**Kick-off: benchtop gantry robot that dispenses from ten syringes**

University teaching labs and community biology labs want to lay up to ten gels or pastes in one job, with nobody at the machine. They have hand tools, no service contract, and students who mend things. We plan 20 machines a year, at a shop cost of no more than 3,500 euros each without the controller.

**Syringes.** Disposable 5 mL, Luer lock. The barrel is 14 mm across and 69 mm long below its 25 × 16 mm flange. The plunger stroke is 41.5 mm, and the needle's tip is 102 mm below the flange. One weighs up to 30 g filled. We want the whole 5 mL out, in steps of 2 microlitres or finer, with up to 100 N on the plunger.

**Work.** An area of 150 × 140 mm, dishes up to 50 mm high, and 20 N resting on the bed. Travel at 25 mm/s across the work, returning to a point within 0.1 mm.

**Place.** A lab bench under a shelf: everything, moving parts and leads included, stays within 600 × 600 mm and 600 mm of height. One person carries it, so 25 kg at most. Gels drip, and surfaces are wiped with alcohol.

**Power.** The controller stands beside the robot and is a separate project. It supplies 24 V DC, 60 W on average, and 5 V for small loads. Its stop button cuts the power. When that happens the head must not sink and a syringe must not fall. The robot must unplug from the controller.

**Who makes it.** Our own small machine shop, with one fitter for assembly. Nothing longer than 200 mm can stand upright on the mill, and 20 machines a year will not pay for moulds.

# The design

**Ten syringes, one working position**

The first choice is ten pushers or one. A 42 mm stepper suits a 100 N plunger force, so ten in a row take 423 mm. To bring every needle over 150 mm of work, that head travels 9 × 42.3 + 150 = 531 mm and sweeps about 950 mm. The bench allows 600. Ten motors and drivers also work against the cost aim.

I therefore use one head that fetches a syringe from a rack. The rack pitch can then follow the syringe. At 27 mm, ten stations span 243 mm, and an X travel of 260 mm covers them. The pusher motor sits well above the fullest plunger, so it can be wider than the pitch.

**Travels set by the syringe**

A racked needle ends 59 mm below the rack's top. A Z travel of 70 mm, with 65 of it above the racked position, lifts the tip 6 mm clear of the rack. The same height puts it 59 mm above the bed, enough for a 50 mm dish. A Y travel of 260 mm reaches from the rack to behind the bed.

**Pushing 100 N without loading the gantry**

If the force ran through the gantry, the needle would move whenever the pressure changed. So the pusher motor's shelf and the gripper share one tool plate. The barrel's flange bears on the gripper's jaws, and the force closes within that plate.

The plate is 10 mm 6061. Its weakest section is at the gripper's spring notches and servo window, with a section modulus of about 94 mm³. Even if that section took the full moment of 3 N m, the stress would be 32 MPa.

The pusher is a non-captive linear stepper with a Tr8 × 2 screw, rated here at 100 N. One full step is 0.01 mm. On a 12.4 mm bore (121 mm²) that is 1.2 microlitres. An acetal block on the screw slides against the plate and stops the screw from turning. A switch in the block finds the plunger's thumb disc, since each syringe is filled differently.

**A gripper that holds with the power off**

A servo that grips could drop the syringe at the stop button. Here springs shut the jaws with 3.5 N each, and the servo only opens them through a pinion and two racks. Opening needs 2 × 4.7 N × 6 mm = 0.056 N m against a stall torque of 0.18 N m. Shut, the jaws' mouth is 10 mm and keeps a 14 mm barrel in. Open, it is 17 mm.

**Two sides that must run together**

One Y screw in the middle would need a tie under the bed, and that tie would sweep through the bed's posts. Each side therefore has its own screw and motor, 27 mm above its guide shaft.

The shafts are 20 mm. With 50 N in the middle of the 409 mm between posts, one sags about 0.04 mm. At 12 mm it would sag nearly eight times as much.

Two guides 368 mm apart will not be exactly parallel. The right one is the reference. The left sole plate has 5.2 mm holes for M4 screws, and the rear posts have 6 mm holes for M5. The right rear post is tightened first. The fitter then runs the gantry to the front to tighten the left sole plate, and to the rear to tighten the left post.

**Screws rather than belts**

Belts are faster, but 25 mm/s does not need them, and a belt would let the head sink. A Tr8 × 2 screw holds the head as long as thread friction exceeds 2/(π × 7) = 0.09. X and Y use Tr10 × 4, which turns at 375 rpm for 25 mm/s. Ball screws would cost more and would need a brake on Z. Spring-loaded nuts take up backlash.

- **Y** moves about 7.6 kg. At 1 m/s² that is 8 N plus seal drag, against 160 N rated from two motors.
- **X** moves about 3 kg, against 80 N.
- **Z** lifts about 1 kg, or 10 N, against 80 N.

The thrust of each of these screws goes into a pair of small grooved ball bearings at the end away from the motor. They carry 830 N static. Z at stall loads them most. With dry threads and a screw efficiency of 0.27, that is 2π × 0.65 N m × 0.27 / 2 mm = 550 N. Grease raises it: a screw that only just holds has an efficiency of about 0.5. That makes 1,020 N at the motor's full 2 A, which is too much, and about 770 N at the 1.5 A meant for its driver. The controller's makers must therefore keep Z at 1.5 A or less, and its greased thrust at stall has to be measured before release.

X runs on four ball bushes on 12 mm shafts. On Z the rods stand 8 mm from the slide's edges, too near for ball bushes of 19 mm outside diameter, so wrapped plain bushes of 12 mm go in.

**Pieces for twenty machines a year**

With no money for moulds, the structure is milled from 6061, and each piece's parallel bores are finished in one set-up. One front post serves left and right, and one coupling design serves all four lead screws. The rails are stock 50 × 50 profile, sawn and drilled. The beam (343 mm) and the head's back plate (235 mm) are too long to stand on the mill, so their end threads are made in a jig.

Rack, tray, bed, fingers and jaws are milled acetal, which stands wiping with alcohol. The cover, head bracket and chain tray are laser-cut and bent 5052. The junction box is printed in PA12.

The base is a 10 mm plate. At 20 mm it would add 5.3 kg, which is most or all of the mass margin.

**Drips and leads**

The needles hang through the rack over a loose tray that holds about 73 mL, more than all ten syringes. It slides out to the front.

Two cable chains carry the moving leads: one beside the right rail, one lying on the X cover. Wrapped bundles hang in loops for Z. At the rear a 25-way D-sub and two round four-pin sockets unplug the controller. All switches are normally closed, so a broken wire can read as tripped.

**Building and mending it**

Everything screwed to the base from below goes on while the base stands on edge. Then come the Y sides, the bridge, the Z unit and the tool. The tool is built whole. Once its leads are unplugged and freed from their ties, it comes off with two screws. Two dowels, one in a hole and one in a slot, put it back in place.

**Check against the brief**

- **Ten gels unattended:** to be tested. There are ten stations, but the open jaws pass a neighbour's flange with only 1 mm to spare.
- **Whole 5 mL:** met, with a pusher travel of 53.5 mm. At 52 mm the block would stop 0.5 mm above a fully pressed plunger and leave 0.06 mL. The other 1 mm is for syringes that differ, and even at its end the block stops 1.5 mm above the gripper's cover.
- **Dose step:** met by the motor's full step, 1.2 microlitres. What leaves the needle is to be tested.
- **100 N on the plunger:** missed, though the motor is rated for it. It makes 8.3 bar, too much for a disposable syringe, and nothing senses the force. The driver's current must be set for each syringe type. That saves a load cell and leaves a risk with the user. A burst could hurt someone, so that current needs a ceiling of 0.3 A, which no user can raise: a soldered resistor in the controller's pusher driver. The controller is a separate project, so its makers must fit that resistor, and the robot must not be released without it. The motor peaks at 190 N with 1.5 A, so at 0.3 A it should stall near 190 × 0.3 / 1.5 = 38 N, or 3.1 bar. At that ceiling the pusher, freshly greased, must stall well below the pressure that bursts the weakest syringe in use, and both must be measured before release. For 100 N, a syringe proved for 8.3 bar has to be found, and a new ceiling measured for it in the same way.
- **Work area:** met, with a bed of 174 × 160 mm inside the needle's reach.
- **50 mm dishes:** met, with 9 mm to spare.
- **20 N on the bed:** met. Even a strip half as wide as the bed, 80 × 10 mm, would sag only about 0.05 mm between posts.
- **25 mm/s:** met by rating on X and Y.
- **Return within 0.1 mm:** to be tested. A full step is 0.02 mm on X and Y. The steppers have no encoders, so a lost step stays unnoticed until the next homing.
- **Bench space:** met, about 500 wide, 525 deep and 510 high with travel and leads.
- **25 kg:** met on estimate. A first estimate was 18 kg, and a sum of the pieces comes nearer 21, so it must be weighed.
- **60 W on average:** to be tested. Z can rest with its current cut, if its screw holds.
- **Power cut:** to be tested. The springs hold the syringe. The Z screw's hold must be tested when greased.
- **Unplugging:** met, three connectors.
- **Drips and alcohol:** met under the rack, where the tray holds all ten fillings. To be tested elsewhere: the Y screws and shafts have no covers, and the painted bracket and chain tray must stand wiping.
- **3,500 euros:** not costed; bought parts and shop hours must be added up before release. One head, sliding screws, open-loop motors and shared pieces serve it.

The model that follows has no syringe that is proved for 100 N. Can your labs use a disposable syringe proved for 8.3 bar, or is less than 100 N enough for their gels?

design.py (build123d, millimetres) builds the pieces and their assembly, and ends with product, the parts list, where each made piece names the folder of its shop programs. Its other words: bodies: what moves as one, the first standing still; joins: how the copies of a body hold; joints: a tree, each at 0 in the pose drawn; stops: copies that meet at the end of a range; loops: pins that close a linkage; couples: gears, screws, belts and cables; followers: pushed along until they touch; springs: their two ends; cables: drawn only; order: each copy with the way it comes from, and how far; show: about six seconds of the product at work; pushed: stays until it is moved on; yearly: how many are made in a year; spec: the ratings, loads, sizes and flows of such a product; drives: what moves each axis; tools: tool points with their payload; unit: two parts of one bought reducer or screw. Part 1 of 4:

FILE: design.py
"""Benchtop gantry robot that dispenses from ten syringes."""

import math

from build123d import *


# Metric screws: pitch, clearance hole, counterbore
PITCH = {1.6: 0.35, 2: 0.4, 3: 0.5, 4: 0.7, 5: 0.8, 6: 1}
CLEAR = {2: 2.4, 3: 3.4, 4: 4.5, 5: 5.5, 6: 6.6}
COUNTERBORE = {3: 6.5, 4: 8, 5: 9.5}
FLOAT = {4: (5.2, 9, 2.5), 5: (6, 10, 5.5)}  # where a piece is aligned before it is tightened: hole, counterbore and its depth
COUNTERSINK = 2.24  # ISO 10642 head, in diameters
LEAD_IN, PRESS = 0.5, 0.03  # chamfer of a seat, and how much smaller it is for a press fit

# Base
FOOT_D, FOOT_H, FOOT_RIM_D, FOOT_RIM_H, FOOT_WEB = 33, 30, 37, 4, 12
BASE_W, BASE_D, BASE_T = 420, 470, 10
BASE_TOP = FOOT_H + BASE_T
BOLT_SINK = 5.5
SIDE_X = 184  # rails, Y shafts, Y screws and uprights
FOOT_YS = (20, 440)
RAIL, RAIL_GRID, RAIL_FROM, RAIL_CORE, RAIL_R = 50, 25, 5, 4.2, 2
RAIL_TOP = BASE_TOP + RAIL
RAIL_LIP = 1.8  # slots for M5 nuts of the 5 mm system
RAIL_SLOT = [(2.8, 0), (2.8, RAIL_LIP), (7, RAIL_LIP), (7, 4.1), (3.1, 8)]  # half width, depth
RAIL_VOID = [(8, 8), (8, 15.6), (3.5, 20.1), (3.5, 23)]  # an eighth of the hollow
RAIL_NUT_YS, RAIL_THREAD = (230, 410), 15  # screws from the base, and the threads in the rear end
CAP_T, CAP_PEG, CAP_GRIP = 3, 8, 0.08  # the pegs' ribs, 0.4 over the hole, are drawn crushed and plain

# Screw drives, all alike, measured from the motor's flange
MOTOR, MOTOR_CORNER, MOTOR_PITCH, MOTOR_PILOT = 42.3, 6, 31, 22  # NEMA 17
MOTOR_SHAFT_L, MOTOR_FLAT_L = 24, 15  # as stocked, for X and Y
Z_SHAFT_L = 11  # ordered cut short: the coupling of Z ends just under the top plate
MOTOR_SEAT = MOTOR_PILOT + 0.1
X_MOTOR_L, Y_MOTOR_L, PUSH_MOTOR_L = 60, 48, 40
MOTOR_GRIP = 4  # depth to which a screw enters the flange
JOURNAL, JOURNAL_FLAT = 5, 2
COUPLING_D, COUPLING_L, COUPLING_GRIP, COUPLING_SCREW = 14, 18, 8.5, 3  # grip: how far each shaft enters
COUPLING_SLIT, COUPLING_SLITS, COUPLING_BRIDGE = 0.6, (8, 10), 2
KEY_HOLE, SIGHT_HOLE_AT = 4, 5.5  # in the right upright
MOUNT_T, MOUNT_SINK = 25, 4
THRUST_D, THRUST_H, THRUST_RING = 10, 4, 1  # F5-10M, one for each way: 830 N static, against 550 N when Z stalls and 360 N on X and Y
THRUST_RECESS, THRUST_SINK, BEARING_WEB = 10.3, 2.5, 5.5  # their recesses, the depth of the inner one, and the wall between them
JOURNAL_BUSH_D, JOURNAL_BUSH_L, BEARING_LEAD_IN = 7, 5, 0.3  # wrapped bush in that wall
SHIM_T = 0.5  # sets the end play: the end washer seats on the journal, so its screw doesn't load the balls
SCREW_D, SCREW_LEAD, Z_SCREW_D, Z_SCREW_LEAD = 10, 4, 8, 2  # Tr10 x 4 and Tr8 x 2
NUT_D, NUT_SEAT, NUT_FLANGE, NUT_HOLES, NUT_SPRING = 14, 14.2, (26, 16, 4), 10, (10, 9)  # anti-backlash nut
RETAINER_OFFSET = 3  # screw of the washer that keeps a ball bush, beyond its seat

# Subminiature switches, 12.8 x 6.5 x 5.8
SWITCH_L, SWITCH_H, SWITCH_T, SWITCH_PITCH = 12.8, 6.5, 5.8, 6.5
SWITCH_PIN_X, SWITCH_FREE, SWITCH_PRESS, SWITCH_TRAVEL = -1.5, 5.9, 0.6, 0.7
SWITCH_PINS, SWITCH_PIN_END = 5.08, -5
SWITCH_SET = SWITCH_FREE - SWITCH_PRESS  # from its holes to what presses it
STOP_SCREW_L, STOP_SCREW_THREAD = 20, 11  # M4 with a lock nut, set to touch 0.15 after the home switch clicks

# Y axis
POST_T, POST_H, POST_Y = 15, 78, 41.5
REAR_POST_T, REAR_POST_H, REAR_POST_R = 12, 140, 6  # on the base, behind the rail
REAR_POST_Y, RAIL_L = BASE_D - REAR_POST_T / 2, BASE_D - REAR_POST_T - RAIL_FROM
Y_SHAFT_D, Y_SHAFT_Z, Y_SCREW_Z = 20, 130, 157
Y_SHAFT_FROM, Y_MOTOR_Y = POST_Y - POST_T / 2, BASE_D
Y_SHAFT_L = Y_MOTOR_Y - Y_SHAFT_FROM
Y_BUSH_D, Y_BUSH_L = 32, 42  # LM20UU
Y_BLOCK_L, Y_BLOCK_BELOW, Y_BLOCK_ABOVE, Y_BLOCK_CHAMFER, Y_BLOCK_Y = 90, 30, 37, 10, 141
Y_SLEEVE_D, Y_SLEEVE_BORE, Y_SLEEVE_L = Y_BUSH_D - 0.2, 26, Y_BLOCK_L - 2 * Y_BUSH_L
Y_HOME, Y_TRAVEL = 216, 260  # home is at the rear, away from the plungers
Y_STOP_T, Y_STOP_H, Y_STOP_OUT, Y_STOP_SCREW_Z = 16, 18, 14.5, 12  # stops on the rails, which also square the gantry
Y_NOSE_W, Y_NOSE_L, Y_NOSE_R = 15, Y_STOP_OUT - 1, 5  # carries the switch
Y_STOP_Y = Y_BLOCK_Y + Y_BLOCK_L / 2 + Y_HOME + Y_STOP_OUT
SOLE_T, SOLE_SCREW_PITCH, UPRIGHT_SCREW_YS = 6, (38, 74), (8, 42)
SOLE_Z = Y_SHAFT_Z + Y_BLOCK_ABOVE
WING_X, WING_FROM, WING_TO, WING_R = 78, -7, 87, 6  # the right sole plate carries chain and junction box
WING_SLOT = (53.5, 44, 37, 14)  # x, y, length, width of the cable way

# X axis, about the screw
X_Y, X_Z = 166, 222.5
GANTRY_TOP = 274
SPAN = 2 * SIDE_X - MOUNT_T
UPRIGHT_FRONT, UPRIGHT_BACK = -26, 34
UPRIGHT_BOTTOM, UPRIGHT_TOP = SOLE_Z + SOLE_T - X_Z, GANTRY_TOP - X_Z
X_SHAFT_D, X_SHAFT_SPREAD, X_SHAFT_SEAT, X_SHAFT_THREAD = 12, 65, 10, 14  # seats and end threads
X_SHAFT_L = SPAN + 2 * X_SHAFT_SEAT  # matched to the beam within 0.05
X_BUSH_D, X_BUSH_L = 21, 30  # LM12UU
SHEET, HEAVY_SHEET = 2, 3  # aluminium, bent to an inside radius of one thickness
BEAM_T, BEAM_BOTTOM, BEAM_TOP = 12, -47.5, UPRIGHT_TOP - SHEET
BEAM_Y = UPRIGHT_BACK - BEAM_T / 2
BEAM_POCKET = (146, 80, 9.5, 9, 78, -1)  # they lighten the gantry: length, height, depth, corner, middle
COVER_L, COVER_FRONT, COVER_DROP, COVER_CORNER, COVER_SCREW_XS = 338, -23, 58, 4, (-150, -50, 50, 150)
CARRIAGE_W, CARRIAGE_FRONT, CARRIAGE_BACK, CARRIAGE_HALF = 60, -16, 21, 46.5
NECK_FRONT, NECK_TOP, NECK_R = -32, -10.5, 11
NECK_SCREW_X, NECK_SCREW_ZS = 20, (-38, -20)
X_HOME, X_TRAVEL = 127, 260
X_SWITCH_Z, X_STOP_AT = -14.5, (15, 40)
WIRE_HOLE, WIRE_BUSH = 5.8, (3.2, 6)  # a nylon bush guards the switch's lead in the beam

# Z axis, about the screw; heights from the floor
HEAD_X, HEAD_W, Z_Y = 40.5, 62, 110
Z_BACK_FRONT, Z_BACK_T, Z_BACK_BOTTOM = 16, 8, X_Z - CARRIAGE_HALF
Z_BACK_HOLES = [(-11, 399), (-11, 384), (-11, 369), (4.5, 406), (4.5, 391), (4.5, 376)]
Z_BACK_HOLE = 4.2
Z_TOP_Z, Z_TOP_T, Z_TOP_FRONT, Z_TOP_SCREW_X = 411, 15, -22, 24
Z_NOTCH_W, Z_NOTCH_H = 9, 8
Z_BOTTOM_Z, Z_BOTTOM_T, Z_BOTTOM_FRONT, Z_BOTTOM_SCREW_X = 265, 12, -14, 12
Z_ROD_D, Z_ROD_X, Z_ROD_SEAT, Z_ROD_THREAD, Z_ROD_L = 10, 23, 7, 10, 147
Z_BUSH_D, Z_BUSH_L = 12, 15  # wrapped plain bushes
SLIDE_D, SLIDE_Z, SLIDE_H = 30, 282, 46
SLIDE_SCREW_X, SLIDE_SCREW_Z, SLIDE_SCREW_SINK = 25.5, 305, 4.5  # the tool's two screws, beside the pusher motor
SLIDE_PIN_X, SLIDE_PIN_D, SLIDE_PIN_L = 12, 5, 16  # its two dowels
PIN_SLOT_L, PIN_SLOT_DEPTH, PIN_SLOT_PLAY = 7, 7, 0.02  # the left dowel stands in a hole of the slide, the right one in a slot
Z_HOME, Z_TRAVEL, Z_SWITCH_X, Z_STOP_AT = 65, 70, -5, (15, 10.5)
BRACKET_STEM, BRACKET_BOTTOM, BRACKET_BAR, BRACKET_BAR_Z, BRACKET_R = 46, 412, (74, 22), 480, 4
BRACKET_HOLES, BRACKET_SCREW_X, BRACKET_SPARE_X = (62, 13), 8, -25
BRACKET_TAB_W, BRACKET_TAB_L, BRACKET_RELIEF, BRACKET_WINDOW = 16, 31, HEAVY_SHEET, (18, 11)

# Tool, about the syringe's axis; heights from the floor
TOOL_Y = 62
PLATE_T, PLATE_BOTTOM = 10, 137
PLATE_BACK = Z_Y - SLIDE_D / 2 - TOOL_Y
PLATE_FRONT = PLATE_BACK - PLATE_T
PLATE_WINDOW = (8, 193, 7, 10)  # x, z, width, height
GROOVE_W, GROOVE_DEPTH, GROOVE_X, GROOVE_TOP, GROOVE_END, GROOVE_R = 6, 3.5, -17, 277, 182, 10  # cable way in its back
SHELF_Z, SHELF_T, SHELF_FRONT, SHELF_SCREW_X, SHELF_HOLE = 289, 10, -25, 23, 10
PUSH_ROD_L, PUSH_STUD, PUSH_GRUB = 142, 8, 10  # a set screw on the stud's flat keeps the rod from unscrewing
BLOCK_W, BLOCK_H, BLOCK_FRONT, BLOCK_Z, BLOCK_CHAMFER, BLOCK_R, BLOCK_PLAY = 31, 25, -15, 223, 5, 3, 0.3
BLOCK_POCKET, BLOCK_HEAD_HOLE, BLOCK_WIRE, BLOCK_WIRE_Z, PUSH_SWITCH_Y = (19, 6.2, 14), 3.5, 4, 11, 13  # seats of its two switches
BLOCK_SCREW, BLOCK_THREAD = 1.6, 4.7  # M1.6 in the switches' 2 mm holes leaves 0.2 each way to set them
PUSH_HOME, PUSH_TRAVEL, PUSH_SPARE = 23, 53.5, 1  # the spare is for syringes that differ: a plunger of nominal size stops the block before it
STOP_D, STOP_L, STOP_SEAT = 4, 16, 7  # pin behind the rod that presses the home switch

# Gripper, about the pinion
GRIP_Z, GRIP_STROKE, GRIP_SPARE = 166, 3.5, 0.7  # each jaw opens by the stroke, and shuts by the spare past a barrel of nominal size
MODULE, TEETH, SHIFT, BACKLASH = 1, 12, 0.3, 0.1
PITCH_R = MODULE * TEETH / 2
RACK_LINE = PITCH_R + SHIFT * MODULE
PINION_W, PINION_HUB_D, PINION_HUB_L, PINION_SINK_D, PINION_SINK = 4.5, 9, 1.6, 4.5, 2
SLIDER_H, SLIDER_T, SLIDER_PLAY, SLIDER_SWELL, SLIDER_LEG, SLIDER_R = 34, 6, 0.1, 0.1, 11, 2
RACK_W, RACK_BACK, RACK_PLAY, RACK_END, RACK_GAPS, RACK_ROOT_R = 4.5, 11, 0.3, -8.4, range(-2, 3), 0.5
FINGER_IN, FINGER_OUT, FINGER_H = 13, 21.5, 24
FINGER_FRONT = 14  # behind the flanges of the neighbours in the rack, however they are turned
FINGER_SCREW_Y, FINGER_PIN_Z, JAW_PIN_D, JAW_PIN_L, JAW_PIN_HOLE = 17.5, 7, 3, 16, 2.95  # two dowels carry the dispensing force
SPRING_D, SPRING_WIRE, SPRING_COILS, SPRING_FREE, SPRING_L, SPRING_HOLE, SPRING_Y = 4, 0.4, 16, 26.5, 16.5, 4.3, 25.3  # 3.5 N shut, 4.7 N open
GUIDE_W, GUIDE_R, SPRING_NOTCH, SPRING_NOTCH_R = 55, 2.5, 8, 2  # each spring stands in a notch in the guide's end
GRIP_COVER, GRIP_COVER_SCREWS, GRIP_COVER_PLAY = (60, 50), (48, 42), 0.4
JAW_H, JAW_R, JAW_BACK = 40, 10, 20.5  # 3 shorter than the room between rack and flange
JAW_LIP, JAW_LEAD_IN, JAW_REAR_LIP = 5, 5.5, 2  # open, the mouth is 17, and its chamfers catch a barrel 3 off the middle
SERVO_SPLINE, SPLINE_ROOT, SPLINE_TEETH, SPLINE_PLAY = 4.8, 4.3, 21, 0.04
SERVO_SPLINE_TOP, SERVO_EARS, SERVO_EAR_T, SERVO_SPACER = 13.8, (-19.2, 8.6), 2.5, 6
SERVO_Y = PLATE_BACK + SERVO_SPACER + SERVO_EAR_T
SERVO_WINDOW = (12.6, 20, -3.5)  # width, height, middle
PINION_Y = PLATE_FRONT + 1.3
PINION_SEAT = PINION_Y + PINION_W + PINION_HUB_L - (SERVO_Y - SERVO_SPLINE_TOP)

# Syringes, 5 mL, from the underside of the flange
BARREL_D, BARREL_BORE, BARREL_L, FLANGE_Z = 14, 12.4, 69, 179
SYRINGE_FLANGE = (25, 16, 2)
LUER_D, LUER_L, LUER_TAPER = 4, 9, 0.06  # ISO 80369-7 male cone
LOCK_BORE, LOCK_D, LOCK_L = 8, 10, 7  # its lock collar, without the thread
PLUNGER_TOP, THUMB_D, THUMB_T, SEAL_H = 14.5, 16, 1.5, 5
HUB_END, NEEDLE_END = 93, 102
DRAWN = (9, 9, 9, 0, 9, 9, 25, 26, 24, 18)  # how far each plunger stands out
HELD, FULL = 6, 41.5  # the seventh is in the gripper; the plunger's stroke for 5 mL

# Rack and bed
STATIONS, STATION_PITCH, STATION_Y, STATION_D, STATION_HOLE, NEEDLE_HOLE = 10, 27, 20, 14.5, 11, 8
STATION_XS = [(k - (STATIONS - 1) / 2) * STATION_PITCH for k in range(STATIONS)]
RACK_L, RACK_H, RACK_FRONT, RACK_D, RACK_Z = 260, 40, 2, 33, 96
RACK_RECESS, RACK_RECESS_L, RACK_RECESS_R = 3, 244, 6
RACK_SCREW_X, RACK_SCREW_YS, RACK_SCREW_SINK = 114, (10, 30), 8
LEG_OUT, LEG_IN, LEG_KNEE, LEG_HAUNCH, LEG_SHOULDER_R, LEG_KNEE_R, LEG_HAUNCH_R = 158.5, 133, 17, 101, 16, 12, 20
LEG_TIP = (88, 54.5)  # the arch ends 1.5 thick, not in a feather edge
LEG_SCREW_X, LEG_SCREW_YS = 140, (10, 27)  # from below
TRAY_L, TRAY_D, TRAY_H, TRAY_WALL, TRAY_R, TRAY_EDGE = 264, 40, 13, 4, 6, 2
BED_W, BED_D, BED_T, BED_X, BED_Y, BED_R = 174, 160, 10, 20, 152, 3
BED_POST, BED_POST_H, BED_POSTS, BED_POST_THREAD = 15, 33, (129, 132), 8
BED_POST_SLOT = [(1.7, 0), (1.7, 1.2), (2.9, 1.2), (2.9, 3), (1.5, 4.4)]

# Cable chains: pitch, height, width, cheek, cross bar, and the pad under an end link
X_CHAIN = dict(pitch=18, high=12, wide=16, cheek=1.4, bar=10, pad=0)
Y_CHAIN = dict(pitch=26, high=17, wide=19, cheek=1.4, bar=11, pad=2)
CHAIN_BEND, CHAIN_BACKBEND = 48, 8
X_CHAIN_Y, X_CHAIN_FROM, X_CHAIN_LYING, X_CHAIN_END_Z = 155, 189, 16, 456
X_CHAIN_RISE, X_CHAIN_FALL = (22, 17, 17, 18), (2, 8, 7, 4, 5, 5, 2, 2, 3, 6, 10)  # turns of the links, from each end of the loop
Y_CHAIN_X, Y_CHAIN_END, Y_CHAIN_FROM, Y_CHAIN_LINKS, Y_CHAIN_R = 236.5, 140, 238, 11, 40
Y_CHAIN_TOP = SOLE_Z - Y_CHAIN["pad"] - Y_CHAIN["high"] / 2
Y_CHAIN_BOTTOM = Y_CHAIN_TOP - 2 * Y_CHAIN_R

# Chain tray with the sockets, from the rail's outer face and the tray's floor
DUCT_X, DUCT_Z = SIDE_X + RAIL / 2, Y_CHAIN_BOTTOM - Y_CHAIN["high"] / 2 - Y_CHAIN["pad"]
DUCT_W, DUCT_FROM, DUCT_TO, DUCT_DROP = 42, 76, 440, 22
DUCT_WALL_H, DUCT_WALL_IN, DUCT_WALL_OUT, DUCT_WALL_STEP = 72, 7, 52, 12  # the wall widens where the sockets pierce it
DUCT_SCREW_YS, DUCT_SCREW_Z = (110, 300, 410), BASE_TOP + (RAIL - RAIL_GRID) / 2 - DUCT_Z
DSUB_AT, DSUB_SHELL, DSUB_CUT, DSUB_R, DSUB_SCREWS = (33, 40), (41.3, 10.7), (42.5, 11.4), 3, 47.04  # 25-way D-sub, IEC 60807 size B: rear shell, panel cut-out, holes
DSUB_FLANGE, JACK_AF, JACK_H, JACK_STUD, JACK_THREAD = (53, 12.5, 1), 5, 5, 5, 4  # two jack screws hold it, and take the screws of the plug
GX_AT, GX_HOLE, GX_NUT_AT = [(17, 28), (17, 52)], 12.2, 2  # GX12

# Cable ties 3.6 x 150 with an M4 eye, and where their screws stand
TIE_W, TIE_T, TIE_HEAD, TIE_EYE, TIE_EYE_T, TIE_THREAD = 3.6, 1.2, (4.6, 8.8, 6.4), 4.4, 1.8, 7.5
TIE_BUNDLES = {"Base tie": 3.5, "Post tie": 7.2, "Head tie": 17, "Slide tie": 8}
BASE_TIE_XS, BASE_TIE_Y, POST_TIE_AT, HEAD_TIE_Y, SLIDE_TIE_AT = (-140, 0, 140), BASE_D - 7, (0, 62), 12, (-10.5, 38)

# Junction box and boards
BOX_W, BOX_D, BOX_H, BOX_WALL, BOX_R, BOX_AT = 45, 85, 26, 2, 2, (53.5, 41.5)  # on the right sole plate
BOX_SCREWS, BOX_BOSS, BOX_PILOT, BOX_NOTCH, BOX_NOTCH_Z, BOX_SEAM = (37, 77), 7, 2.3, 6, 16, 0.4
BOARD_T, BOARD_R, BOARD_HOLE = 1.6, 2, 3.2
JUNCTION_BOARD, JUNCTION_HOLES, JUNCTION_AT, JUNCTION_SPACER = (39, 57), (31, 49), (53.5, 40), 4
JUNCTION_IN, JUNCTION_OUT = 5, 16  # rows of plugs; the first is on the underside
JUNCTION_PLUGS = {"motors": (-2.5, JUNCTION_IN), "signals": (11.5, JUNCTION_IN), "head": (-9.5, JUNCTION_OUT), "X motor": (11.5, JUNCTION_OUT), "X home": (-14, -3)}
HEAD_BOARD = (70, 22)
HEAD_PLUGS = {"head": (-15, 4), "Z motor": (8, 4), "slide": (-10, -5), "pusher motor": (5, -5), "block": (18, -5)}  # all on the rear side, which lies open
HEXAGON_STANDOFF_M = 3  # thread, major diameter
HEXAGON_STANDOFF_L = 12
HEXAGON_STANDOFF_AF = 5.5  # width across flats
HEXAGON_STANDOFF_DEPTH = 6.0  # thread depth from each end; half of L where it runs right through
RUBBER_GROMMET_HOLE = 12  # hole in the panel
RUBBER_GROMMET_T = 2  # panel thickness
RUBBER_GROMMET_BORE = 8  # bore, for the cable
RUBBER_GROMMET_OD = 16  # flange diameter
RUBBER_GROMMET_F = 2  # flange thickness, each side
RUBBER_GROMMET_H = 6  # height over all
RUBBER_GROMMET_SKIN = 0  # skin that closes the bore at the outer face, 0 if open

LEFT, RIGHT, FRONT, BACK, UP, DOWN = (-1, 0, 0), (1, 0, 0), (0, -1, 0), (0, 1, 0), (0, 0, 1), (0, 0, -1)
ON, UNDER = (Align.CENTER, Align.CENTER, Align.MIN), (Align.CENTER, Align.CENTER, Align.MAX)
BOTH = (-1, 1)


# ---------------------------------------------------------------- features

def facing(way, *points):
    """Places on a face whose outward normal is way."""
    return [Plane(origin=p, z_dir=way).location for p in points]


def sunk(places, depth):
    return [p * Pos(0, 0, -depth) for p in places]


def corners(size, at=(0, 0)):
    return [(at[0] + i * size[0] / 2, at[1] + j * size[1] / 2) for i in BOTH for j in BOTH]


def block(x0, x1, y0, y1, z0, z1, mode=Mode.ADD):
    with Locations((x0, y0, z0)):
        Box(x1 - x0, y1 - y0, z1 - z0, align=Align.MIN, mode=mode)


def drill(places, d, depth):
    with Locations(*places):
        Cylinder(d / 2, depth, align=UNDER, mode=Mode.SUBTRACT)


def sink(places, d, top):
    with Locations(*places):
        Cone(d / 2, top / 2, (top - d) / 2, align=UNDER, mode=Mode.SUBTRACT)


def seat(places, d, depth):
    """An H7 bore with its lead-in."""
    drill(places, d, depth)
    sink(places, d, d + 2 * LEAD_IN)


def tap(places, d, depth):
    """A blind thread; its core hole goes three pitches deeper."""
    drill(places, d, depth)
    drill(places, d - PITCH[d], depth + 3 * PITCH[d])


def counterbore(places, d, head, depth):
    drill(places, CLEAR[d], depth)
    drill(places, COUNTERBORE[d], head)


def countersink(places, d, depth):
    drill(places, CLEAR[d], depth)
    sink(places, CLEAR[d], COUNTERSINK * d)


def turned(*outline):
    """Revolves an outline of (radius, z) about z."""
    with BuildSketch(Plane.XZ) as section:
        Polygon(*outline, align=None)
    return revolve(section.sketch, Axis.Z)


def float_holes(places, d, depth):
    hole, wide, deep = FLOAT[d]
    drill(places, hole, depth)
    drill(places, wide, deep)


def bearing_seat(mouth, thick):
    """Through a wall, from its face toward the motor: a recess for each thrust bearing, and the bush's seat between them."""
    drill([mouth], JOURNAL_BUSH_D, thick)
    drill([mouth], THRUST_RECESS, THRUST_SINK)
    sink(sunk([mouth], THRUST_SINK), JOURNAL_BUSH_D, JOURNAL_BUSH_D + 2 * BEARING_LEAD_IN)
    drill(sunk([mouth], THRUST_SINK + BEARING_WEB), THRUST_RECESS, thick)


def motor_screws(drive, depth):
    return [drive * Pos(x, y, depth) for x, y in corners((MOTOR_PITCH, MOTOR_PITCH))]


def motor_mount(drive, thick, cavity):
    """NEMA 17 pilot, room for the coupling, and four counterbored screws from the far side."""
    seat([drive * Rot(180, 0, 0)], MOTOR_SEAT, cavity)
    counterbore(motor_screws(drive, thick), 3, MOUNT_SINK, thick)


def switch_screws(switch, height=0):
    return [switch * Pos(s * SWITCH_PITCH / 2, 0, height) for s in BOTH]


def nut_screws(nut, height=0):
    return [nut * Pos(s * NUT_HOLES, 0, height) for s in BOTH]


def nut_seat(nut, through):
    seat([nut], NUT_SEAT, through)
    tap(nut_screws(nut), 3, 7)


def frame(origin, x, z):
    return Plane(origin=origin, x_dir=x, z_dir=z).location


# ---------------------------------------------------------------- base

FOOT_PLACES = [(s * SIDE_X, y) for s in BOTH for y in FOOT_YS]
POST_BOLTS = [(s * SIDE_X + i * RAIL_GRID / 2, POST_Y) for s in BOTH for i in BOTH]
RAIL_SCREWS = [(s * SIDE_X + i * RAIL_GRID / 2, y) for s in BOTH for i in BOTH for y in RAIL_NUT_YS]
LEG_SCREWS = [(s * LEG_SCREW_X, y) for s in BOTH for y in LEG_SCREW_YS]
BED_POST_PLACES = corners(BED_POSTS, (BED_X, BED_Y))
BASE_TIES = [frame((x, BASE_TIE_Y, BASE_T), BACK, UP) for x in BASE_TIE_XS]


def under_base(points):
    return facing(DOWN, *[(x, y, 0) for x, y in points])


def make_base_plate():
    """Origin: underside, middle of the front edge."""
    with BuildPart() as base:
        block(-BASE_W / 2, BASE_W / 2, 0, BASE_D, 0, BASE_T)
        drill(under_base(FOOT_PLACES), 6, BASE_T)  # M6
        drill(BASE_TIES, 4, BASE_T)  # M4
        counterbore(under_base(POST_BOLTS + RAIL_SCREWS), 5, BOLT_SINK, BASE_T)
        drill(under_base(LEG_SCREWS), CLEAR[4], BASE_T)
        counterbore(under_base(BED_POST_PLACES), 3, MOUNT_SINK, BASE_T)
    return base.part


def slotted_section(size, slot, offsets, corner):
    """A square extrusion with T-slots in all four faces."""
    with BuildSketch() as section:
        RectangleRounded(size, size, corner)
        half = [(w, size / 2 - depth) for w, depth in slot]
        with PolarLocations(0, 4):
            with Locations(*[(x, 0) for x in offsets]):
                Polygon(*half[::-1], *[(-w, y) for w, y in half], align=None, mode=Mode.SUBTRACT)
    return section.sketch


def rail_section():
    with BuildSketch() as section:
        add(slotted_section(RAIL, RAIL_SLOT, (-RAIL_GRID / 2, RAIL_GRID / 2), RAIL_R))
        with PolarLocations(0, 4):
            Polygon((0, 0), *RAIL_VOID, *[(-x, y) for x, y in RAIL_VOID[::-1]], align=None, mode=Mode.SUBTRACT)
        with GridLocations(RAIL_GRID, RAIL_GRID, 2, 2):
            Circle(RAIL_CORE / 2, mode=Mode.SUBTRACT)
    return section.sketch


RAIL_HOLES = [(x - SIDE_X, y - RAIL_FROM, RAIL / 2) for x, y in POST_BOLTS if x > 0]
RAIL_CORES = corners((RAIL_GRID, RAIL_GRID))


def make_rail():
    """Origin: middle of the front end."""
    with BuildPart() as rail:
        extrude(Plane.XZ * rail_section(), RAIL_L, dir=BACK)
        drill(facing(UP, *RAIL_HOLES), CLEAR[5], RAIL)
        drill(facing(BACK, *[(x, RAIL_L, z) for x, z in RAIL_CORES]), 5, RAIL_THREAD)  # M5
    return rail.part


def make_rail_cap():
    with BuildPart() as cap:
        with BuildSketch():
            RectangleRounded(RAIL, RAIL, RAIL_R)
        extrude(amount=CAP_T)
        fillet(cap.edges().group_by(Axis.Z)[-1], 1)
        with GridLocations(RAIL_GRID, RAIL_GRID, 2, 2):
            Cylinder((RAIL_CORE + CAP_GRIP) / 2, CAP_PEG, align=UNDER)
    return cap.part


def make_foot():
    """Origin: middle of its top."""
    with BuildPart() as foot:
        turned((3.3, 0), (FOOT_RIM_D / 2, 0), (FOOT_RIM_D / 2, -FOOT_RIM_H), (FOOT_D / 2, -FOOT_RIM_H), (FOOT_D / 2 - 1, -FOOT_H), (8, -FOOT_H), (7, -FOOT_WEB), (3.3, -FOOT_WEB))
        fillet(foot.edges().group_by(Axis.Z)[0].sort_by(SortBy.RADIUS)[-1], 4)
    return foot.part


# ---------------------------------------------------------------- Y axis

POST_SHAFT_Z, REAR_SHAFT_Z = Y_SHAFT_Z - RAIL_TOP, Y_SHAFT_Z - BASE_TOP
POST_SET_SCREWS = [facing((s, 0, 0), (s * RAIL / 2, 0, POST_SHAFT_Z))[0] for s in BOTH]
REAR_SET_SCREW = facing(RIGHT, (RAIL / 2, 0, REAR_SHAFT_Z))[0]
REAR_POST_SCREWS = facing(BACK, *[(x, REAR_POST_T / 2, RAIL / 2 + z) for x, z in RAIL_CORES])
Y_DRIVE = frame((0, REAR_POST_T / 2, Y_SCREW_Z - BASE_TOP), RIGHT, FRONT)  # on the rear post
POST_TIE = frame((RAIL / 2, *POST_TIE_AT), UP, RIGHT)


def shaft_seat(thick, z):
    seat(facing(FRONT, (0, -thick / 2, z)), Y_SHAFT_D, thick)
    sink(facing(BACK, (0, thick / 2, z)), Y_SHAFT_D, Y_SHAFT_D + 2 * LEAD_IN)


def make_front_post():
    """Origin: middle of its foot. It is tapped for the set screw from both sides, so that one piece serves left and right."""
    with BuildPart() as post:
        Box(RAIL, POST_T, POST_H, align=ON)
        shaft_seat(POST_T, POST_SHAFT_Z)
        drill(POST_SET_SCREWS, 5, RAIL / 2)  # M5
        tap(facing(DOWN, *[(s * RAIL_GRID / 2, 0, 0) for s in BOTH]), 5, 12)
        bearing_seat(facing(BACK, (0, POST_T / 2, Y_SCREW_Z - RAIL_TOP))[0], POST_T)
    return post.part


def make_rear_post():
    """Origin: middle of its foot. The base gives its height; sideways it floats on the rail's end until the gantry has aligned the shaft."""
    with BuildPart() as post:
        Box(RAIL, REAR_POST_T, REAR_POST_H, align=ON)
        fillet(post.edges().filter_by(Axis.Y).group_by(Axis.Z)[-1], REAR_POST_R)
        shaft_seat(REAR_POST_T, REAR_SHAFT_Z)
        drill([REAR_SET_SCREW], 5, RAIL / 2)  # M5
        motor_mount(Y_DRIVE, REAR_POST_T, REAR_POST_T)
        float_holes(REAR_POST_SCREWS, 5, REAR_POST_T)
        tap([POST_TIE], 4, TIE_THREAD)
    return post.part


def shaft(d, length):
    """Hardened and ground stock, h6, along z from 0."""
    turned((0, 0), (d / 2 - LEAD_IN, 0), (d / 2, LEAD_IN), (d / 2, length - LEAD_IN), (d / 2 - LEAD_IN, length), (0, length))


def make_y_shaft():
    with BuildPart() as rod:
        shaft(Y_SHAFT_D, Y_SHAFT_L)
    return rod.part


Y_NUT = frame((0, Y_BLOCK_L / 2, Y_SCREW_Z - Y_SHAFT_Z), RIGHT, BACK)
Y_RETAINERS = [facing(way, (0, way[1] * Y_BLOCK_L / 2, -Y_BUSH_D / 2 - RETAINER_OFFSET))[0] for way in (FRONT, BACK)]
SOLE_SCREWS = corners(SOLE_SCREW_PITCH)


def make_y_block():
    """Origin: middle of the bush seat."""
    with BuildPart() as body:
        block(-RAIL / 2, RAIL / 2, -Y_BLOCK_L / 2, Y_BLOCK_L / 2, -Y_BLOCK_BELOW, Y_BLOCK_ABOVE)
        chamfer(body.edges().filter_by(Axis.Y).group_by(Axis.Z)[0], Y_BLOCK_CHAMFER)
        seat(facing(BACK, (0, Y_BLOCK_L / 2, 0)), Y_BUSH_D, Y_BLOCK_L)
        sink(facing(FRONT, (0, -Y_BLOCK_L / 2, 0)), Y_BUSH_D, Y_BUSH_D + 2 * LEAD_IN)
        nut_seat(Y_NUT, Y_BLOCK_L)
        tap(Y_RETAINERS, 3, 6)
        tap(facing(UP, *[(x, y, Y_BLOCK_ABOVE) for x, y in SOLE_SCREWS]), 4, 11)
    return body.part


Y_SWITCH = frame(((RAIL - Y_NOSE_W) / 2, SWITCH_SET - Y_STOP_OUT, Y_STOP_H), LEFT, UP)  # on the right stop
Y_STOP_SCREW = facing(FRONT, (0, 0, Y_STOP_SCREW_Z))[0]
Y_STOP_BOLTS = facing(UP, *[(s * RAIL_GRID / 2, Y_STOP_T / 2, Y_STOP_H) for s in BOTH])


def make_y_stop():
    """Origin: on the rail's middle, under the face that takes the stop screw."""
    with BuildPart() as stop:
        side, nose = RAIL / 2, RAIL / 2 - Y_NOSE_W
        with BuildSketch() as plan:
            Polygon((-side, 0), (nose, 0), (nose, -Y_NOSE_L), (side, -Y_NOSE_L), (side, Y_STOP_T), (-side, Y_STOP_T), align=None)
            fillet(plan.vertices().sort_by_distance((nose, 0, 0))[0], Y_NOSE_R)
        extrude(amount=Y_STOP_H)
        drill(Y_STOP_BOLTS, CLEAR[5], Y_STOP_H)
        tap([Y_STOP_SCREW], 4, STOP_SCREW_THREAD)
        tap(switch_screws(Y_SWITCH), 2, 5)
    return stop.part


def make_bush_sleeve():
    """Keeps the two bushes of a block apart."""
    with BuildPart() as sleeve:
        Cylinder(Y_SLEEVE_D / 2, Y_SLEEVE_L, align=ON)
        chamfer(sleeve.edges().filter_by(GeomType.CIRCLE), LEAD_IN)
        drill([Pos(0, 0, Y_SLEEVE_L)], Y_SLEEVE_BORE, Y_SLEEVE_L)
    return sleeve.part


SOLE_TOP_SCREWS = facing(UP, *[(x, y, SOLE_T) for x, y in SOLE_SCREWS])
SOLE_UNDER_SCREWS = facing(DOWN, *[(0, y, 0) for y in UPRIGHT_SCREW_YS])
BOX_SCREW_PLACES = facing(DOWN, *[(x, y, 0) for x, y in corners(BOX_SCREWS, BOX_AT)])
JUNCTION_POSTS = facing(UP, *[(x, y, SOLE_T) for x, y in corners(JUNCTION_HOLES, JUNCTION_AT)])


def link_holes(chain):
    """The two screws of an end link, along it from its first pin."""
    return [chain["pitch"] / 2 + s * 4 for s in BOTH]


def sole_plan():
    """From the front of the Y block to the back of the upright."""
    with BuildSketch() as plan:
        with Locations((0, -Y_BLOCK_L / 2)):
            Rectangle(RAIL, X_Y + UPRIGHT_BACK - Y_BLOCK_Y + Y_BLOCK_L / 2, align=(Align.CENTER, Align.MIN))
    return plan.sketch


def make_left_sole():
    """Joins upright and Y block. It floats on the block, and takes up the error in the guides' spacing. Origin: underside, over the block's middle."""
    with BuildPart() as sole:
        extrude(sole_plan(), SOLE_T)
        float_holes(SOLE_TOP_SCREWS, 4, SOLE_T)
        countersink(SOLE_UNDER_SCREWS, 5, SOLE_T)
    return sole.part


def make_right_sole():
    """Its countersunk screws centre it on the right guide, which is the reference."""
    with BuildPart() as sole:
        with BuildSketch() as plan:
            add(sole_plan())
            with Locations((RAIL / 2, WING_FROM)):
                Rectangle(WING_X - RAIL / 2, WING_TO - WING_FROM, align=Align.MIN)
            fillet([v for v in plan.vertices() if v.X > 0 and v.Y >= WING_FROM], WING_R)
            with Locations(WING_SLOT[:2]):
                SlotOverall(*WING_SLOT[2:], mode=Mode.SUBTRACT)
        extrude(amount=SOLE_T)
        countersink(SOLE_TOP_SCREWS, 4, SOLE_T)
        countersink(SOLE_UNDER_SCREWS, 5, SOLE_T)
        drill(BOX_SCREW_PLACES, CLEAR[3], SOLE_T)
        drill(JUNCTION_POSTS, 3, SOLE_T)  # M3
        drill(facing(DOWN, *[(Y_CHAIN_X - SIDE_X, Y_CHAIN_END - Y_BLOCK_Y + at, 0) for at in link_holes(Y_CHAIN)]), 3, SOLE_T)  # M3
    return sole.part


# ---------------------------------------------------------------- X axis

X_SHAFT_ZS = [s * X_SHAFT_SPREAD / 2 for s in BOTH]
X_DRIVE = frame((MOUNT_T / 2, 0, 0), UP, LEFT)  # on the right upright
END_SINK = 6


def upright_screws(side):
    """Into the ends of the shafts, then of the beam."""
    return facing((side, 0, 0), *[(side * MOUNT_T / 2, y, z) for y in (0, BEAM_Y) for z in X_SHAFT_ZS])


def upright_body(side):
    block(-MOUNT_T / 2, MOUNT_T / 2, UPRIGHT_FRONT, UPRIGHT_BACK, UPRIGHT_BOTTOM, UPRIGHT_TOP)
    seat(facing((-side, 0, 0), *[(-side * MOUNT_T / 2, 0, z) for z in X_SHAFT_ZS]), X_SHAFT_D, X_SHAFT_SEAT)
    counterbore(upright_screws(side), 5, END_SINK, MOUNT_T)
    tap(facing(DOWN, *[(0, Y_BLOCK_Y + y - X_Y, UPRIGHT_BOTTOM) for y in UPRIGHT_SCREW_YS]), 5, 11.5)


def make_left_upright():
    """Origin: on the X screw, at half the thickness."""
    with BuildPart() as upright:
        upright_body(-1)
        bearing_seat(facing(RIGHT, (MOUNT_T / 2, 0, 0))[0], MOUNT_T)
    return upright.part


def make_right_upright():
    with BuildPart() as upright:
        upright_body(1)
        motor_mount(X_DRIVE, MOUNT_T, MOUNT_T)
        drill(facing(BACK, (MOUNT_T / 2 - MOTOR_SHAFT_L + COUPLING_GRIP - COUPLING_SCREW, UPRIGHT_BACK, 0)), KEY_HOLE, UPRIGHT_BACK)  # for the coupling's key
        drill(facing(FRONT, (MOUNT_T / 2 - SIGHT_HOLE_AT, UPRIGHT_FRONT, 0)), KEY_HOLE, -UPRIGHT_FRONT)
        tap(facing(UP, *[(X_CHAIN_FROM - at - SIDE_X, X_CHAIN_Y - X_Y, UPRIGHT_TOP) for at in link_holes(X_CHAIN)]), 3, 6)
    return upright.part


def make_x_shaft():
    with BuildPart() as rod:
        shaft(X_SHAFT_D, X_SHAFT_L)
        tap(facing(DOWN, (0, 0, 0)) + facing(UP, (0, 0, X_SHAFT_L)), 5, X_SHAFT_THREAD)
    return rod.part


X_SWITCH = frame((X_HOME + CARRIAGE_W / 2 + SWITCH_SET, UPRIGHT_BACK - BEAM_T, X_SWITCH_Z), UP, FRONT)
X_WIRE = facing(BACK, (SPAN / 2 - 5, UPRIGHT_BACK, X_SWITCH_Z + 19))[0]
COVER_SCREWS = facing(UP, *[(x, BEAM_Y, UPRIGHT_TOP) for x in COVER_SCREW_XS])


def make_beam():
    """Origin: on the X screw, midway between the uprights."""
    with BuildPart() as beam:
        block(-SPAN / 2, SPAN / 2, UPRIGHT_BACK - BEAM_T, UPRIGHT_BACK, BEAM_BOTTOM, BEAM_TOP)
        long, high, deep, corner, x, z = BEAM_POCKET
        with BuildSketch(Plane.XZ.offset(-UPRIGHT_BACK)):
            with Locations(*[(s * x, z) for s in BOTH]):
                RectangleRounded(long, high, corner)
        extrude(amount=deep, mode=Mode.SUBTRACT)
        for side in BOTH:
            tap(facing((side, 0, 0), *[(side * SPAN / 2, BEAM_Y, z) for z in X_SHAFT_ZS]), 5, 12.5)
        tap(sunk(COVER_SCREWS, SHEET), 3, 7)
        drill(switch_screws(X_SWITCH), 2, 5)  # M2
        drill(switch_screws(X_SWITCH), 2 - PITCH[2], BEAM_T)
        drill([X_WIRE], WIRE_HOLE, BEAM_T)
    return beam.part


def angle_section(corner, along, down, thick):
    """A sheet bent through 90 degrees: its outer corner, and the signed lengths of the two legs."""
    (u, v), su, sv = corner, math.copysign(thick, along), math.copysign(thick, down)
    with BuildSketch() as section:
        Polygon((u, v), (u + along, v), (u + along, v + sv), (u + su, v + sv), (u + su, v + down), (u, v + down), align=None)
        fillet(section.vertices().sort_by_distance((u + su, v + sv, 0))[0], thick)
        fillet(section.vertices().sort_by_distance((u, v, 0))[0], 2 * thick)
    return section.sketch


def make_cover():
    """Origin: as the beam's."""
    with BuildPart() as cover:
        extrude(Plane.YZ * angle_section((COVER_FRONT, UPRIGHT_TOP), UPRIGHT_BACK - COVER_FRONT, -COVER_DROP, SHEET), COVER_L / 2, both=True)
        fillet(cover.edges().filter_by(Axis.Y).group_by(Axis.Z)[0], COVER_CORNER)
        drill(COVER_SCREWS, CLEAR[3], SHEET)
    return cover.part


X_NUT = frame((-CARRIAGE_W / 2, 0, 0), BACK, LEFT)
X_RETAINERS = [facing((s, 0, 0), (s * CARRIAGE_W / 2, 0, z - math.copysign(X_BUSH_D / 2 + RETAINER_OFFSET, z)))[0] for z in X_SHAFT_ZS for s in BOTH]
NECK_SCREWS = [(s * NECK_SCREW_X, z) for s in BOTH for z in NECK_SCREW_ZS]
X_STOP_SCREW = facing(RIGHT, (CARRIAGE_W / 2, *X_STOP_AT))[0]


def make_carriage():
    """Origin: on the X screw. Its neck reaches forward under the cover."""
    with BuildPart() as carriage:
        with BuildSketch(Plane.YZ) as side:
            Polygon((NECK_FRONT, -CARRIAGE_HALF), (CARRIAGE_BACK, -CARRIAGE_HALF), (CARRIAGE_BACK, CARRIAGE_HALF), (CARRIAGE_FRONT, CARRIAGE_HALF), (CARRIAGE_FRONT, NECK_TOP), (NECK_FRONT, NECK_TOP), align=None)
            fillet(side.vertices().sort_by_distance((CARRIAGE_FRONT, NECK_TOP, 0))[0], NECK_R)
        extrude(amount=CARRIAGE_W / 2, both=True)
        seat(facing(RIGHT, *[(CARRIAGE_W / 2, 0, z) for z in X_SHAFT_ZS]), X_BUSH_D, CARRIAGE_W)
        sink(facing(LEFT, *[(-CARRIAGE_W / 2, 0, z) for z in X_SHAFT_ZS]), X_BUSH_D, X_BUSH_D + 2 * LEAD_IN)
        nut_seat(X_NUT, CARRIAGE_W)
        tap(X_RETAINERS, 3, 6)
        tap([X_STOP_SCREW], 4, STOP_SCREW_THREAD)
        tap(facing(FRONT, *[(x, NECK_FRONT, z) for x, z in NECK_SCREWS]), 5, 13.5)
    return carriage.part


# ---------------------------------------------------------------- Z axis

Z_BACK_REAR = Z_BACK_FRONT + Z_BACK_T
Z_BACK_MID = Z_BACK_FRONT + Z_BACK_T / 2
Z_DRIVE = frame((0, 0, Z_TOP_T), RIGHT, DOWN)  # on the top plate
Z_NECK_SCREWS = facing(FRONT, *[(x, Z_BACK_FRONT, X_Z + z - Z_BACK_BOTTOM) for x, z in NECK_SCREWS])
Z_BOTTOM_SCREWS = facing(BACK, *[(s * Z_BOTTOM_SCREW_X, Z_BACK_REAR, Z_BOTTOM_Z + Z_BOTTOM_T / 2 - Z_BACK_BOTTOM) for s in BOTH])
Z_TOP_SCREWS = facing(UP, *[(s * Z_TOP_SCREW_X, Z_BACK_MID, Z_TOP_T) for s in BOTH])
Z_ROD_SCREWS = facing(DOWN, *[(s * Z_ROD_X, 0, 0) for s in BOTH])
Z_NUT = frame((0, 0, SLIDE_H), RIGHT, UP)
Z_STOP_SCREW = frame((*Z_STOP_AT, SLIDE_H), RIGHT, UP)
HEAD_TIE, SLIDE_TIE = frame((-HEAD_W / 2, HEAD_TIE_Y, Z_TOP_T / 2), BACK, LEFT), frame((-HEAD_W / 2, *SLIDE_TIE_AT), FRONT, LEFT)


def make_z_back_plate():
    """Origin: on the Z screw's axis, level with the lower end."""
    with BuildPart() as plate:
        high = Z_TOP_Z - Z_BACK_BOTTOM
        block(-HEAD_W / 2, HEAD_W / 2, Z_BACK_FRONT, Z_BACK_REAR, 0, high)
        countersink(Z_NECK_SCREWS, 5, Z_BACK_T)
        drill(Z_BOTTOM_SCREWS, CLEAR[4], Z_BACK_T)
        drill(facing(FRONT, *[(x, Z_BACK_FRONT, z - Z_BACK_BOTTOM) for x, z in Z_BACK_HOLES]), Z_BACK_HOLE, Z_BACK_T)
        tap([Pos(0, 0, high - Z_TOP_T) * p for p in Z_TOP_SCREWS], 4, 11)
    return plate.part


def notch_floor():
    """The way for the coupling's key, from the pilot out past the front edge."""
    with BuildSketch(Plane.XY.offset(Z_TOP_T - Z_NOTCH_H)) as floor:
        Rectangle(Z_NOTCH_W, Z_NOTCH_W / 2 - Z_TOP_FRONT, align=(Align.CENTER, Align.MAX))
    return floor.sketch


def make_z_top_plate():
    """Origin: on the Z screw, at the underside."""
    with BuildPart() as plate:
        block(-HEAD_W / 2, HEAD_W / 2, Z_TOP_FRONT, Z_BACK_REAR, 0, Z_TOP_T)
        motor_mount(Z_DRIVE, Z_TOP_T, Z_TOP_T)
        extrude(notch_floor(), Z_NOTCH_H, mode=Mode.SUBTRACT)
        seat(Z_ROD_SCREWS, Z_ROD_D, Z_ROD_SEAT)
        drill(Z_TOP_SCREWS, CLEAR[4], Z_TOP_T)
        tap(facing(BACK, *[(s * BRACKET_SCREW_X, Z_BACK_REAR, Z_TOP_T / 2) for s in BOTH]), 3, 7)
        tap([HEAD_TIE], 4, TIE_THREAD)
    return plate.part


def make_z_bottom_plate():
    """Origin: on the Z screw, at the underside."""
    with BuildPart() as plate:
        block(-HEAD_W / 2, HEAD_W / 2, Z_BOTTOM_FRONT, Z_BACK_FRONT, 0, Z_BOTTOM_T)
        bearing_seat(Pos(0, 0, Z_BOTTOM_T), Z_BOTTOM_T)
        drill(Z_ROD_SCREWS, CLEAR[4], Z_BOTTOM_T)
        seat(facing(UP, *[(s * Z_ROD_X, 0, Z_BOTTOM_T) for s in BOTH]), Z_ROD_D, Z_ROD_SEAT)
        tap(facing(BACK, *[(s * Z_BOTTOM_SCREW_X, Z_BACK_FRONT, Z_BOTTOM_T / 2) for s in BOTH]), 4, 9.5)
    return plate.part


def make_z_rod():
    with BuildPart() as rod:
        shaft(Z_ROD_D, Z_ROD_L)
        tap(facing(DOWN, (0, 0, 0)), 4, Z_ROD_THREAD)
    return rod.part


def pin_slot_floor():
    """The slot points at the other dowel's hole, so it only keeps the tool from turning."""
    with BuildSketch(Plane.XZ.offset(SLIDE_D / 2 - PIN_SLOT_DEPTH)) as floor:
        with Locations((SLIDE_PIN_X, SLIDE_SCREW_Z - SLIDE_Z)):
            SlotOverall(PIN_SLOT_L, SLIDE_PIN_D + PIN_SLOT_PLAY)
    return floor.sketch


def make_z_slide():
    """Origin: on the Z screw, at the underside."""
    with BuildPart() as slide:
        Box(HEAD_W, SLIDE_D, SLIDE_H, align=ON)
        seat(facing(UP, *[(s * Z_ROD_X, 0, SLIDE_H) for s in BOTH]), Z_BUSH_D, SLIDE_H)
        sink(Z_ROD_SCREWS, Z_BUSH_D, Z_BUSH_D + 2 * LEAD_IN)
        nut_seat(Z_NUT, SLIDE_H)
        tap([Z_STOP_SCREW], 4, STOP_SCREW_THREAD)
        tap([SLIDE_TIE], 4, TIE_THREAD)
        tap(facing(FRONT, *[(s * SLIDE_SCREW_X, -SLIDE_D / 2, SLIDE_SCREW_Z - SLIDE_Z) for s in BOTH]), 4, 7.5)  # between the upper and lower bushes
        seat(facing(FRONT, (-SLIDE_PIN_X, -SLIDE_D / 2, SLIDE_SCREW_Z - SLIDE_Z)), SLIDE_PIN_D, SLIDE_D)
        extrude(pin_slot_floor(), PIN_SLOT_DEPTH, dir=FRONT, mode=Mode.SUBTRACT)
        chamfer(slide.edges(Select.LAST).group_by(Axis.Y)[0], LEAD_IN)
    return slide.part


BRACKET_TAB_Z = X_CHAIN_END_Z + X_CHAIN["high"] / 2 - BRACKET_BAR_Z  # underside of the tab
BRACKET_SCREWS = facing(BACK, *[(s * BRACKET_SCREW_X, HEAVY_SHEET, Z_TOP_Z + Z_TOP_T / 2 - BRACKET_BAR_Z) for s in BOTH])
BRACKET_POSTS = facing(FRONT, *[(x, 0, z) for x, z in corners(BRACKET_HOLES)])
BRACKET_CHAIN_Y = X_CHAIN_Y - Z_Y - Z_BACK_REAR
BRACKET_LANCE = BRACKET_TAB_L + BRACKET_RELIEF + 1  # length of the opening that the tab is folded out of


def bracket_blank():
    """The T, seen from the front, with the opening of the tab and a window for the motor's plug."""
    with BuildSketch() as blank:
        RectangleRounded(*BRACKET_BAR, BRACKET_R)
        Rectangle(BRACKET_STEM, BRACKET_BAR_Z - BRACKET_BOTTOM, align=(Align.CENTER, Align.MAX))
        RectangleRounded(*BRACKET_WINDOW, 1, mode=Mode.SUBTRACT)
        with Locations((BRACKET_SPARE_X, 0)):
            Circle(CLEAR[3] / 2, mode=Mode.SUBTRACT)
        with Locations((0, BRACKET_TAB_Z + 2 * HEAVY_SHEET)):
            Rectangle(BRACKET_TAB_W + 2 * BRACKET_RELIEF, BRACKET_LANCE, align=(Align.CENTER, Align.MAX), mode=Mode.SUBTRACT)
    return blank.sketch

def make_head_bracket():
    """Origin: middle of the bar's front face. The tab behind it takes the X chain."""
    with BuildPart() as bracket:
        extrude(Plane.XZ * bracket_blank(), HEAVY_SHEET, dir=BACK)
        extrude(Plane.YZ * angle_section((0, BRACKET_TAB_Z), BRACKET_TAB_L, 2 * HEAVY_SHEET + 1, HEAVY_SHEET), BRACKET_TAB_W / 2, both=True)
        drill(BRACKET_SCREWS + BRACKET_POSTS, CLEAR[3], HEAVY_SHEET)
        drill(facing(DOWN, *[(at - X_CHAIN["pitch"] / 2, BRACKET_CHAIN_Y, BRACKET_TAB_Z) for at in link_holes(X_CHAIN)]), 3, HEAVY_SHEET)  # M3
    return bracket.part


# ---------------------------------------------------------------- screw drives

COUPLING_SCREWS = facing(BACK, *[(0, COUPLING_D / 2, at) for at in (COUPLING_SCREW, COUPLING_L - COUPLING_SCREW)])


def make_coupling():
    """Two crossed pairs of slits make a gimbal. Along z from the motor's end."""
    with BuildPart() as coupling:
        Cylinder(COUPLING_D / 2, COUPLING_L, align=ON)
        chamfer(coupling.edges().filter_by(GeomType.CIRCLE), LEAD_IN)
        drill([Pos(0, 0, COUPLING_L)], JOURNAL, COUPLING_L)
        for z, turn in zip(COUPLING_SLITS, (0, 90)):
            with Locations(*[Rot(0, 0, turn + half) * Pos(COUPLING_BRIDGE / 2, 0, z) for half in (0, 180)]):
                Box(COUPLING_D, COUPLING_D, COUPLING_SLIT, align=(Align.MIN, Align.CENTER, Align.CENTER), mode=Mode.SUBTRACT)
        drill(COUPLING_SCREWS, 3, COUPLING_D / 2)  # M3
    return coupling.part


def make_motor(length, bore=None):
    """NEMA 17 case: flange on z = 0, body below, socket toward -y."""
    with BuildPart() as motor:
        Box(MOTOR, MOTOR, length, align=UNDER)
        chamfer(motor.edges().filter_by(Axis.Z), MOTOR_CORNER)
        for seam in (-8, 9 - length):  # end caps and laminated stator
            with BuildSketch(Plane.XY.offset(seam)):
                Rectangle(MOTOR + 1, MOTOR + 1)
                Rectangle(MOTOR - 0.6, MOTOR - 0.6, mode=Mode.SUBTRACT)
            extrude(amount=0.3, mode=Mode.SUBTRACT)
        Cylinder(MOTOR_PILOT / 2, 2, align=ON)
        drill([Pos(0, 0, 2)], *((bore + 0.1, length + 2) if bore else (JOURNAL + 0.1, 9)))
        drill(motor_screws(Pos(), 0), 3, MOTOR_GRIP + 0.5)
        drill([Pos(0, 0, -length) * p for p in motor_screws(Rot(180, 0, 0), 0)], 5.3, 1.2)
        block(-6, 6, -MOTOR / 2 - 2.5, -MOTOR / 2, 2 - length, 7 - length)
        block(-5, 5, -MOTOR / 2 - 2.5, -MOTOR / 2 - 0.5, 2.8 - length, 6.2 - length, Mode.SUBTRACT)
    return motor.part


def make_motor_shaft(length, flat):
    with BuildPart() as spindle:
        turned((0, -6.9), (JOURNAL / 2, -6.9), (JOURNAL / 2, length - 0.3), (JOURNAL / 2 - 0.3, length), (0, length))
        block(-JOURNAL, JOURNAL, JOURNAL_FLAT, JOURNAL, length - flat, length, Mode.SUBTRACT)
    return spindle.part


def screw_ends(spindle, web):
    """Where a lead screw begins and ends, after a motor shaft of that length, if the wall between its thrust bearings begins at web."""
    return spindle + COUPLING_L - 2 * COUPLING_GRIP, web + BEARING_WEB + THRUST_H + SHIM_T


def make_lead_screw(d, spindle, web):
    """From the motor's flange: a journal with a flat for the coupling, the thread, and a shoulder and journal for the thrust bearings."""
    r, collar, (start, end) = JOURNAL / 2, 3.4, screw_ends(spindle, web)
    first, last = start + COUPLING_GRIP, web - THRUST_H
    with BuildPart() as screw:
        turned((0, start), (r - 0.3, start), (r, start + 0.3), (r, first), (collar, first), (collar, first + 1), (d / 2, first + 1.8),
               (d / 2, last - 1.8), (collar, last - 1), (collar, last), (r, last), (r, end - 0.3), (r - 0.3, end), (0, end))
        block(-JOURNAL, JOURNAL, JOURNAL_FLAT, JOURNAL, start, first, Mode.SUBTRACT)
        tap([Pos(0, 0, end)], 3, 7)
    return screw.part


def make_lead_nut(d):
    """Flange on z = 0 and up. Its two halves and the spring that spreads them are drawn as one."""
    (long, wide, thick), (at, spring) = NUT_FLANGE, NUT_SPRING
    with BuildPart() as nut:
        Cylinder(long / 2, thick, align=ON)
        Box(long, wide, thick, align=ON, mode=Mode.INTERSECT)
        turned((0, 0), (NUT_D / 2, 0), (NUT_D / 2, -at), (6.5, -at), (6.5, -at - spring), (6.8, -at - spring), (6.8, -at - spring - 7), (0, -at - spring - 7))
        drill([Pos(0, 0, thick)], d + 0.1, 40)
        drill(nut_screws(Pos(), thick), CLEAR[3], thick)
    return nut.part


def make_ring(bore, outside, length):
    """Washers, shims, spacers and plain bushes."""
    with BuildPart() as ring:
        Cylinder(outside / 2, length, align=ON)
        drill([Pos(0, 0, length)], bore, length)
    return ring.part


def make_thrust_housing_ring():
    """Stands on z = 0. Cage and balls are drawn as one with it."""
    with BuildPart() as ring:
        bore, r, top = JOURNAL / 2 + 0.1, THRUST_D / 2, THRUST_H - THRUST_RING
        turned((bore, 0), (r, 0), (r, THRUST_RING), (r - 0.4, THRUST_RING), (r - 0.4, top), (bore + 0.4, top), (bore + 0.4, THRUST_RING), (bore, THRUST_RING))
    return ring.part


def make_thrust_shaft_ring():
    with BuildPart() as ring:
        r, low = THRUST_D / 2 - 0.1, THRUST_H - THRUST_RING
        turned((JOURNAL / 2, low), (r, low), (r, THRUST_H), (JOURNAL / 2, THRUST_H))
    return ring.part


def make_ball_bush(bore, outside, length, span, groove):
    with BuildPart() as bush:
        Cylinder(outside / 2, length, align=ON)
        chamfer(bush.edges().filter_by(GeomType.CIRCLE), outside * 0.02)
        for z in ((length - span) / 2, (length + span) / 2 - groove):
            with Locations((0, 0, z)):
                add(make_ring(outside - 1.2, outside + 1, groove), mode=Mode.SUBTRACT)
        drill(facing(DOWN, (0, 0, 0)) + facing(UP, (0, 0, length)), outside * 0.6 + bore * 0.4, outside * 0.03)  # wiper seals
        drill([Pos(0, 0, length)], bore + 0.04, length)
    return bush.part


# ---------------------------------------------------------------- pusher

PLATE_SCREWS = facing(FRONT, *[(s * SLIDE_SCREW_X, PLATE_FRONT, SLIDE_SCREW_Z - GRIP_Z) for s in BOTH])
PLATE_PINS = facing(BACK, *[(s * SLIDE_PIN_X, PLATE_BACK, SLIDE_SCREW_Z - GRIP_Z) for s in BOTH])
SHELF_SCREWS = facing(BACK, *[(s * SHELF_SCREW_X, PLATE_BACK, SHELF_Z + SHELF_T / 2 - GRIP_Z) for s in BOTH])
Z_SWITCH = frame((Z_SWITCH_X, PLATE_BACK, Z_BOTTOM_Z - Z_HOME - SWITCH_SET - GRIP_Z), LEFT, BACK)
GRIP_COVER_PLACES = facing(FRONT, *[(x, PLATE_FRONT, z) for x, z in corners(GRIP_COVER_SCREWS)])
SERVO_POSTS = facing(BACK, *[(0, PLATE_BACK, z) for z in SERVO_EARS])
PUSH_DRIVE = frame((0, 0, SHELF_T), BACK, DOWN)  # on the shelf
TOUCH_SWITCH = frame((-SWITCH_T / 2, 0.5, SWITCH_SET), FRONT, RIGHT)  # in the block
PUSH_SWITCH = frame((SWITCH_PIN_X, PUSH_SWITCH_Y, BLOCK_H - SWITCH_SET), LEFT, BACK)
ROD_SET_SCREW = facing(LEFT, (-BLOCK_W / 2, 0, BLOCK_H - PUSH_STUD / 2))
STOP_PIN = facing(FRONT, (0, PLATE_FRONT, BLOCK_Z + BLOCK_H + PUSH_HOME + STOP_D / 2 - GRIP_Z))
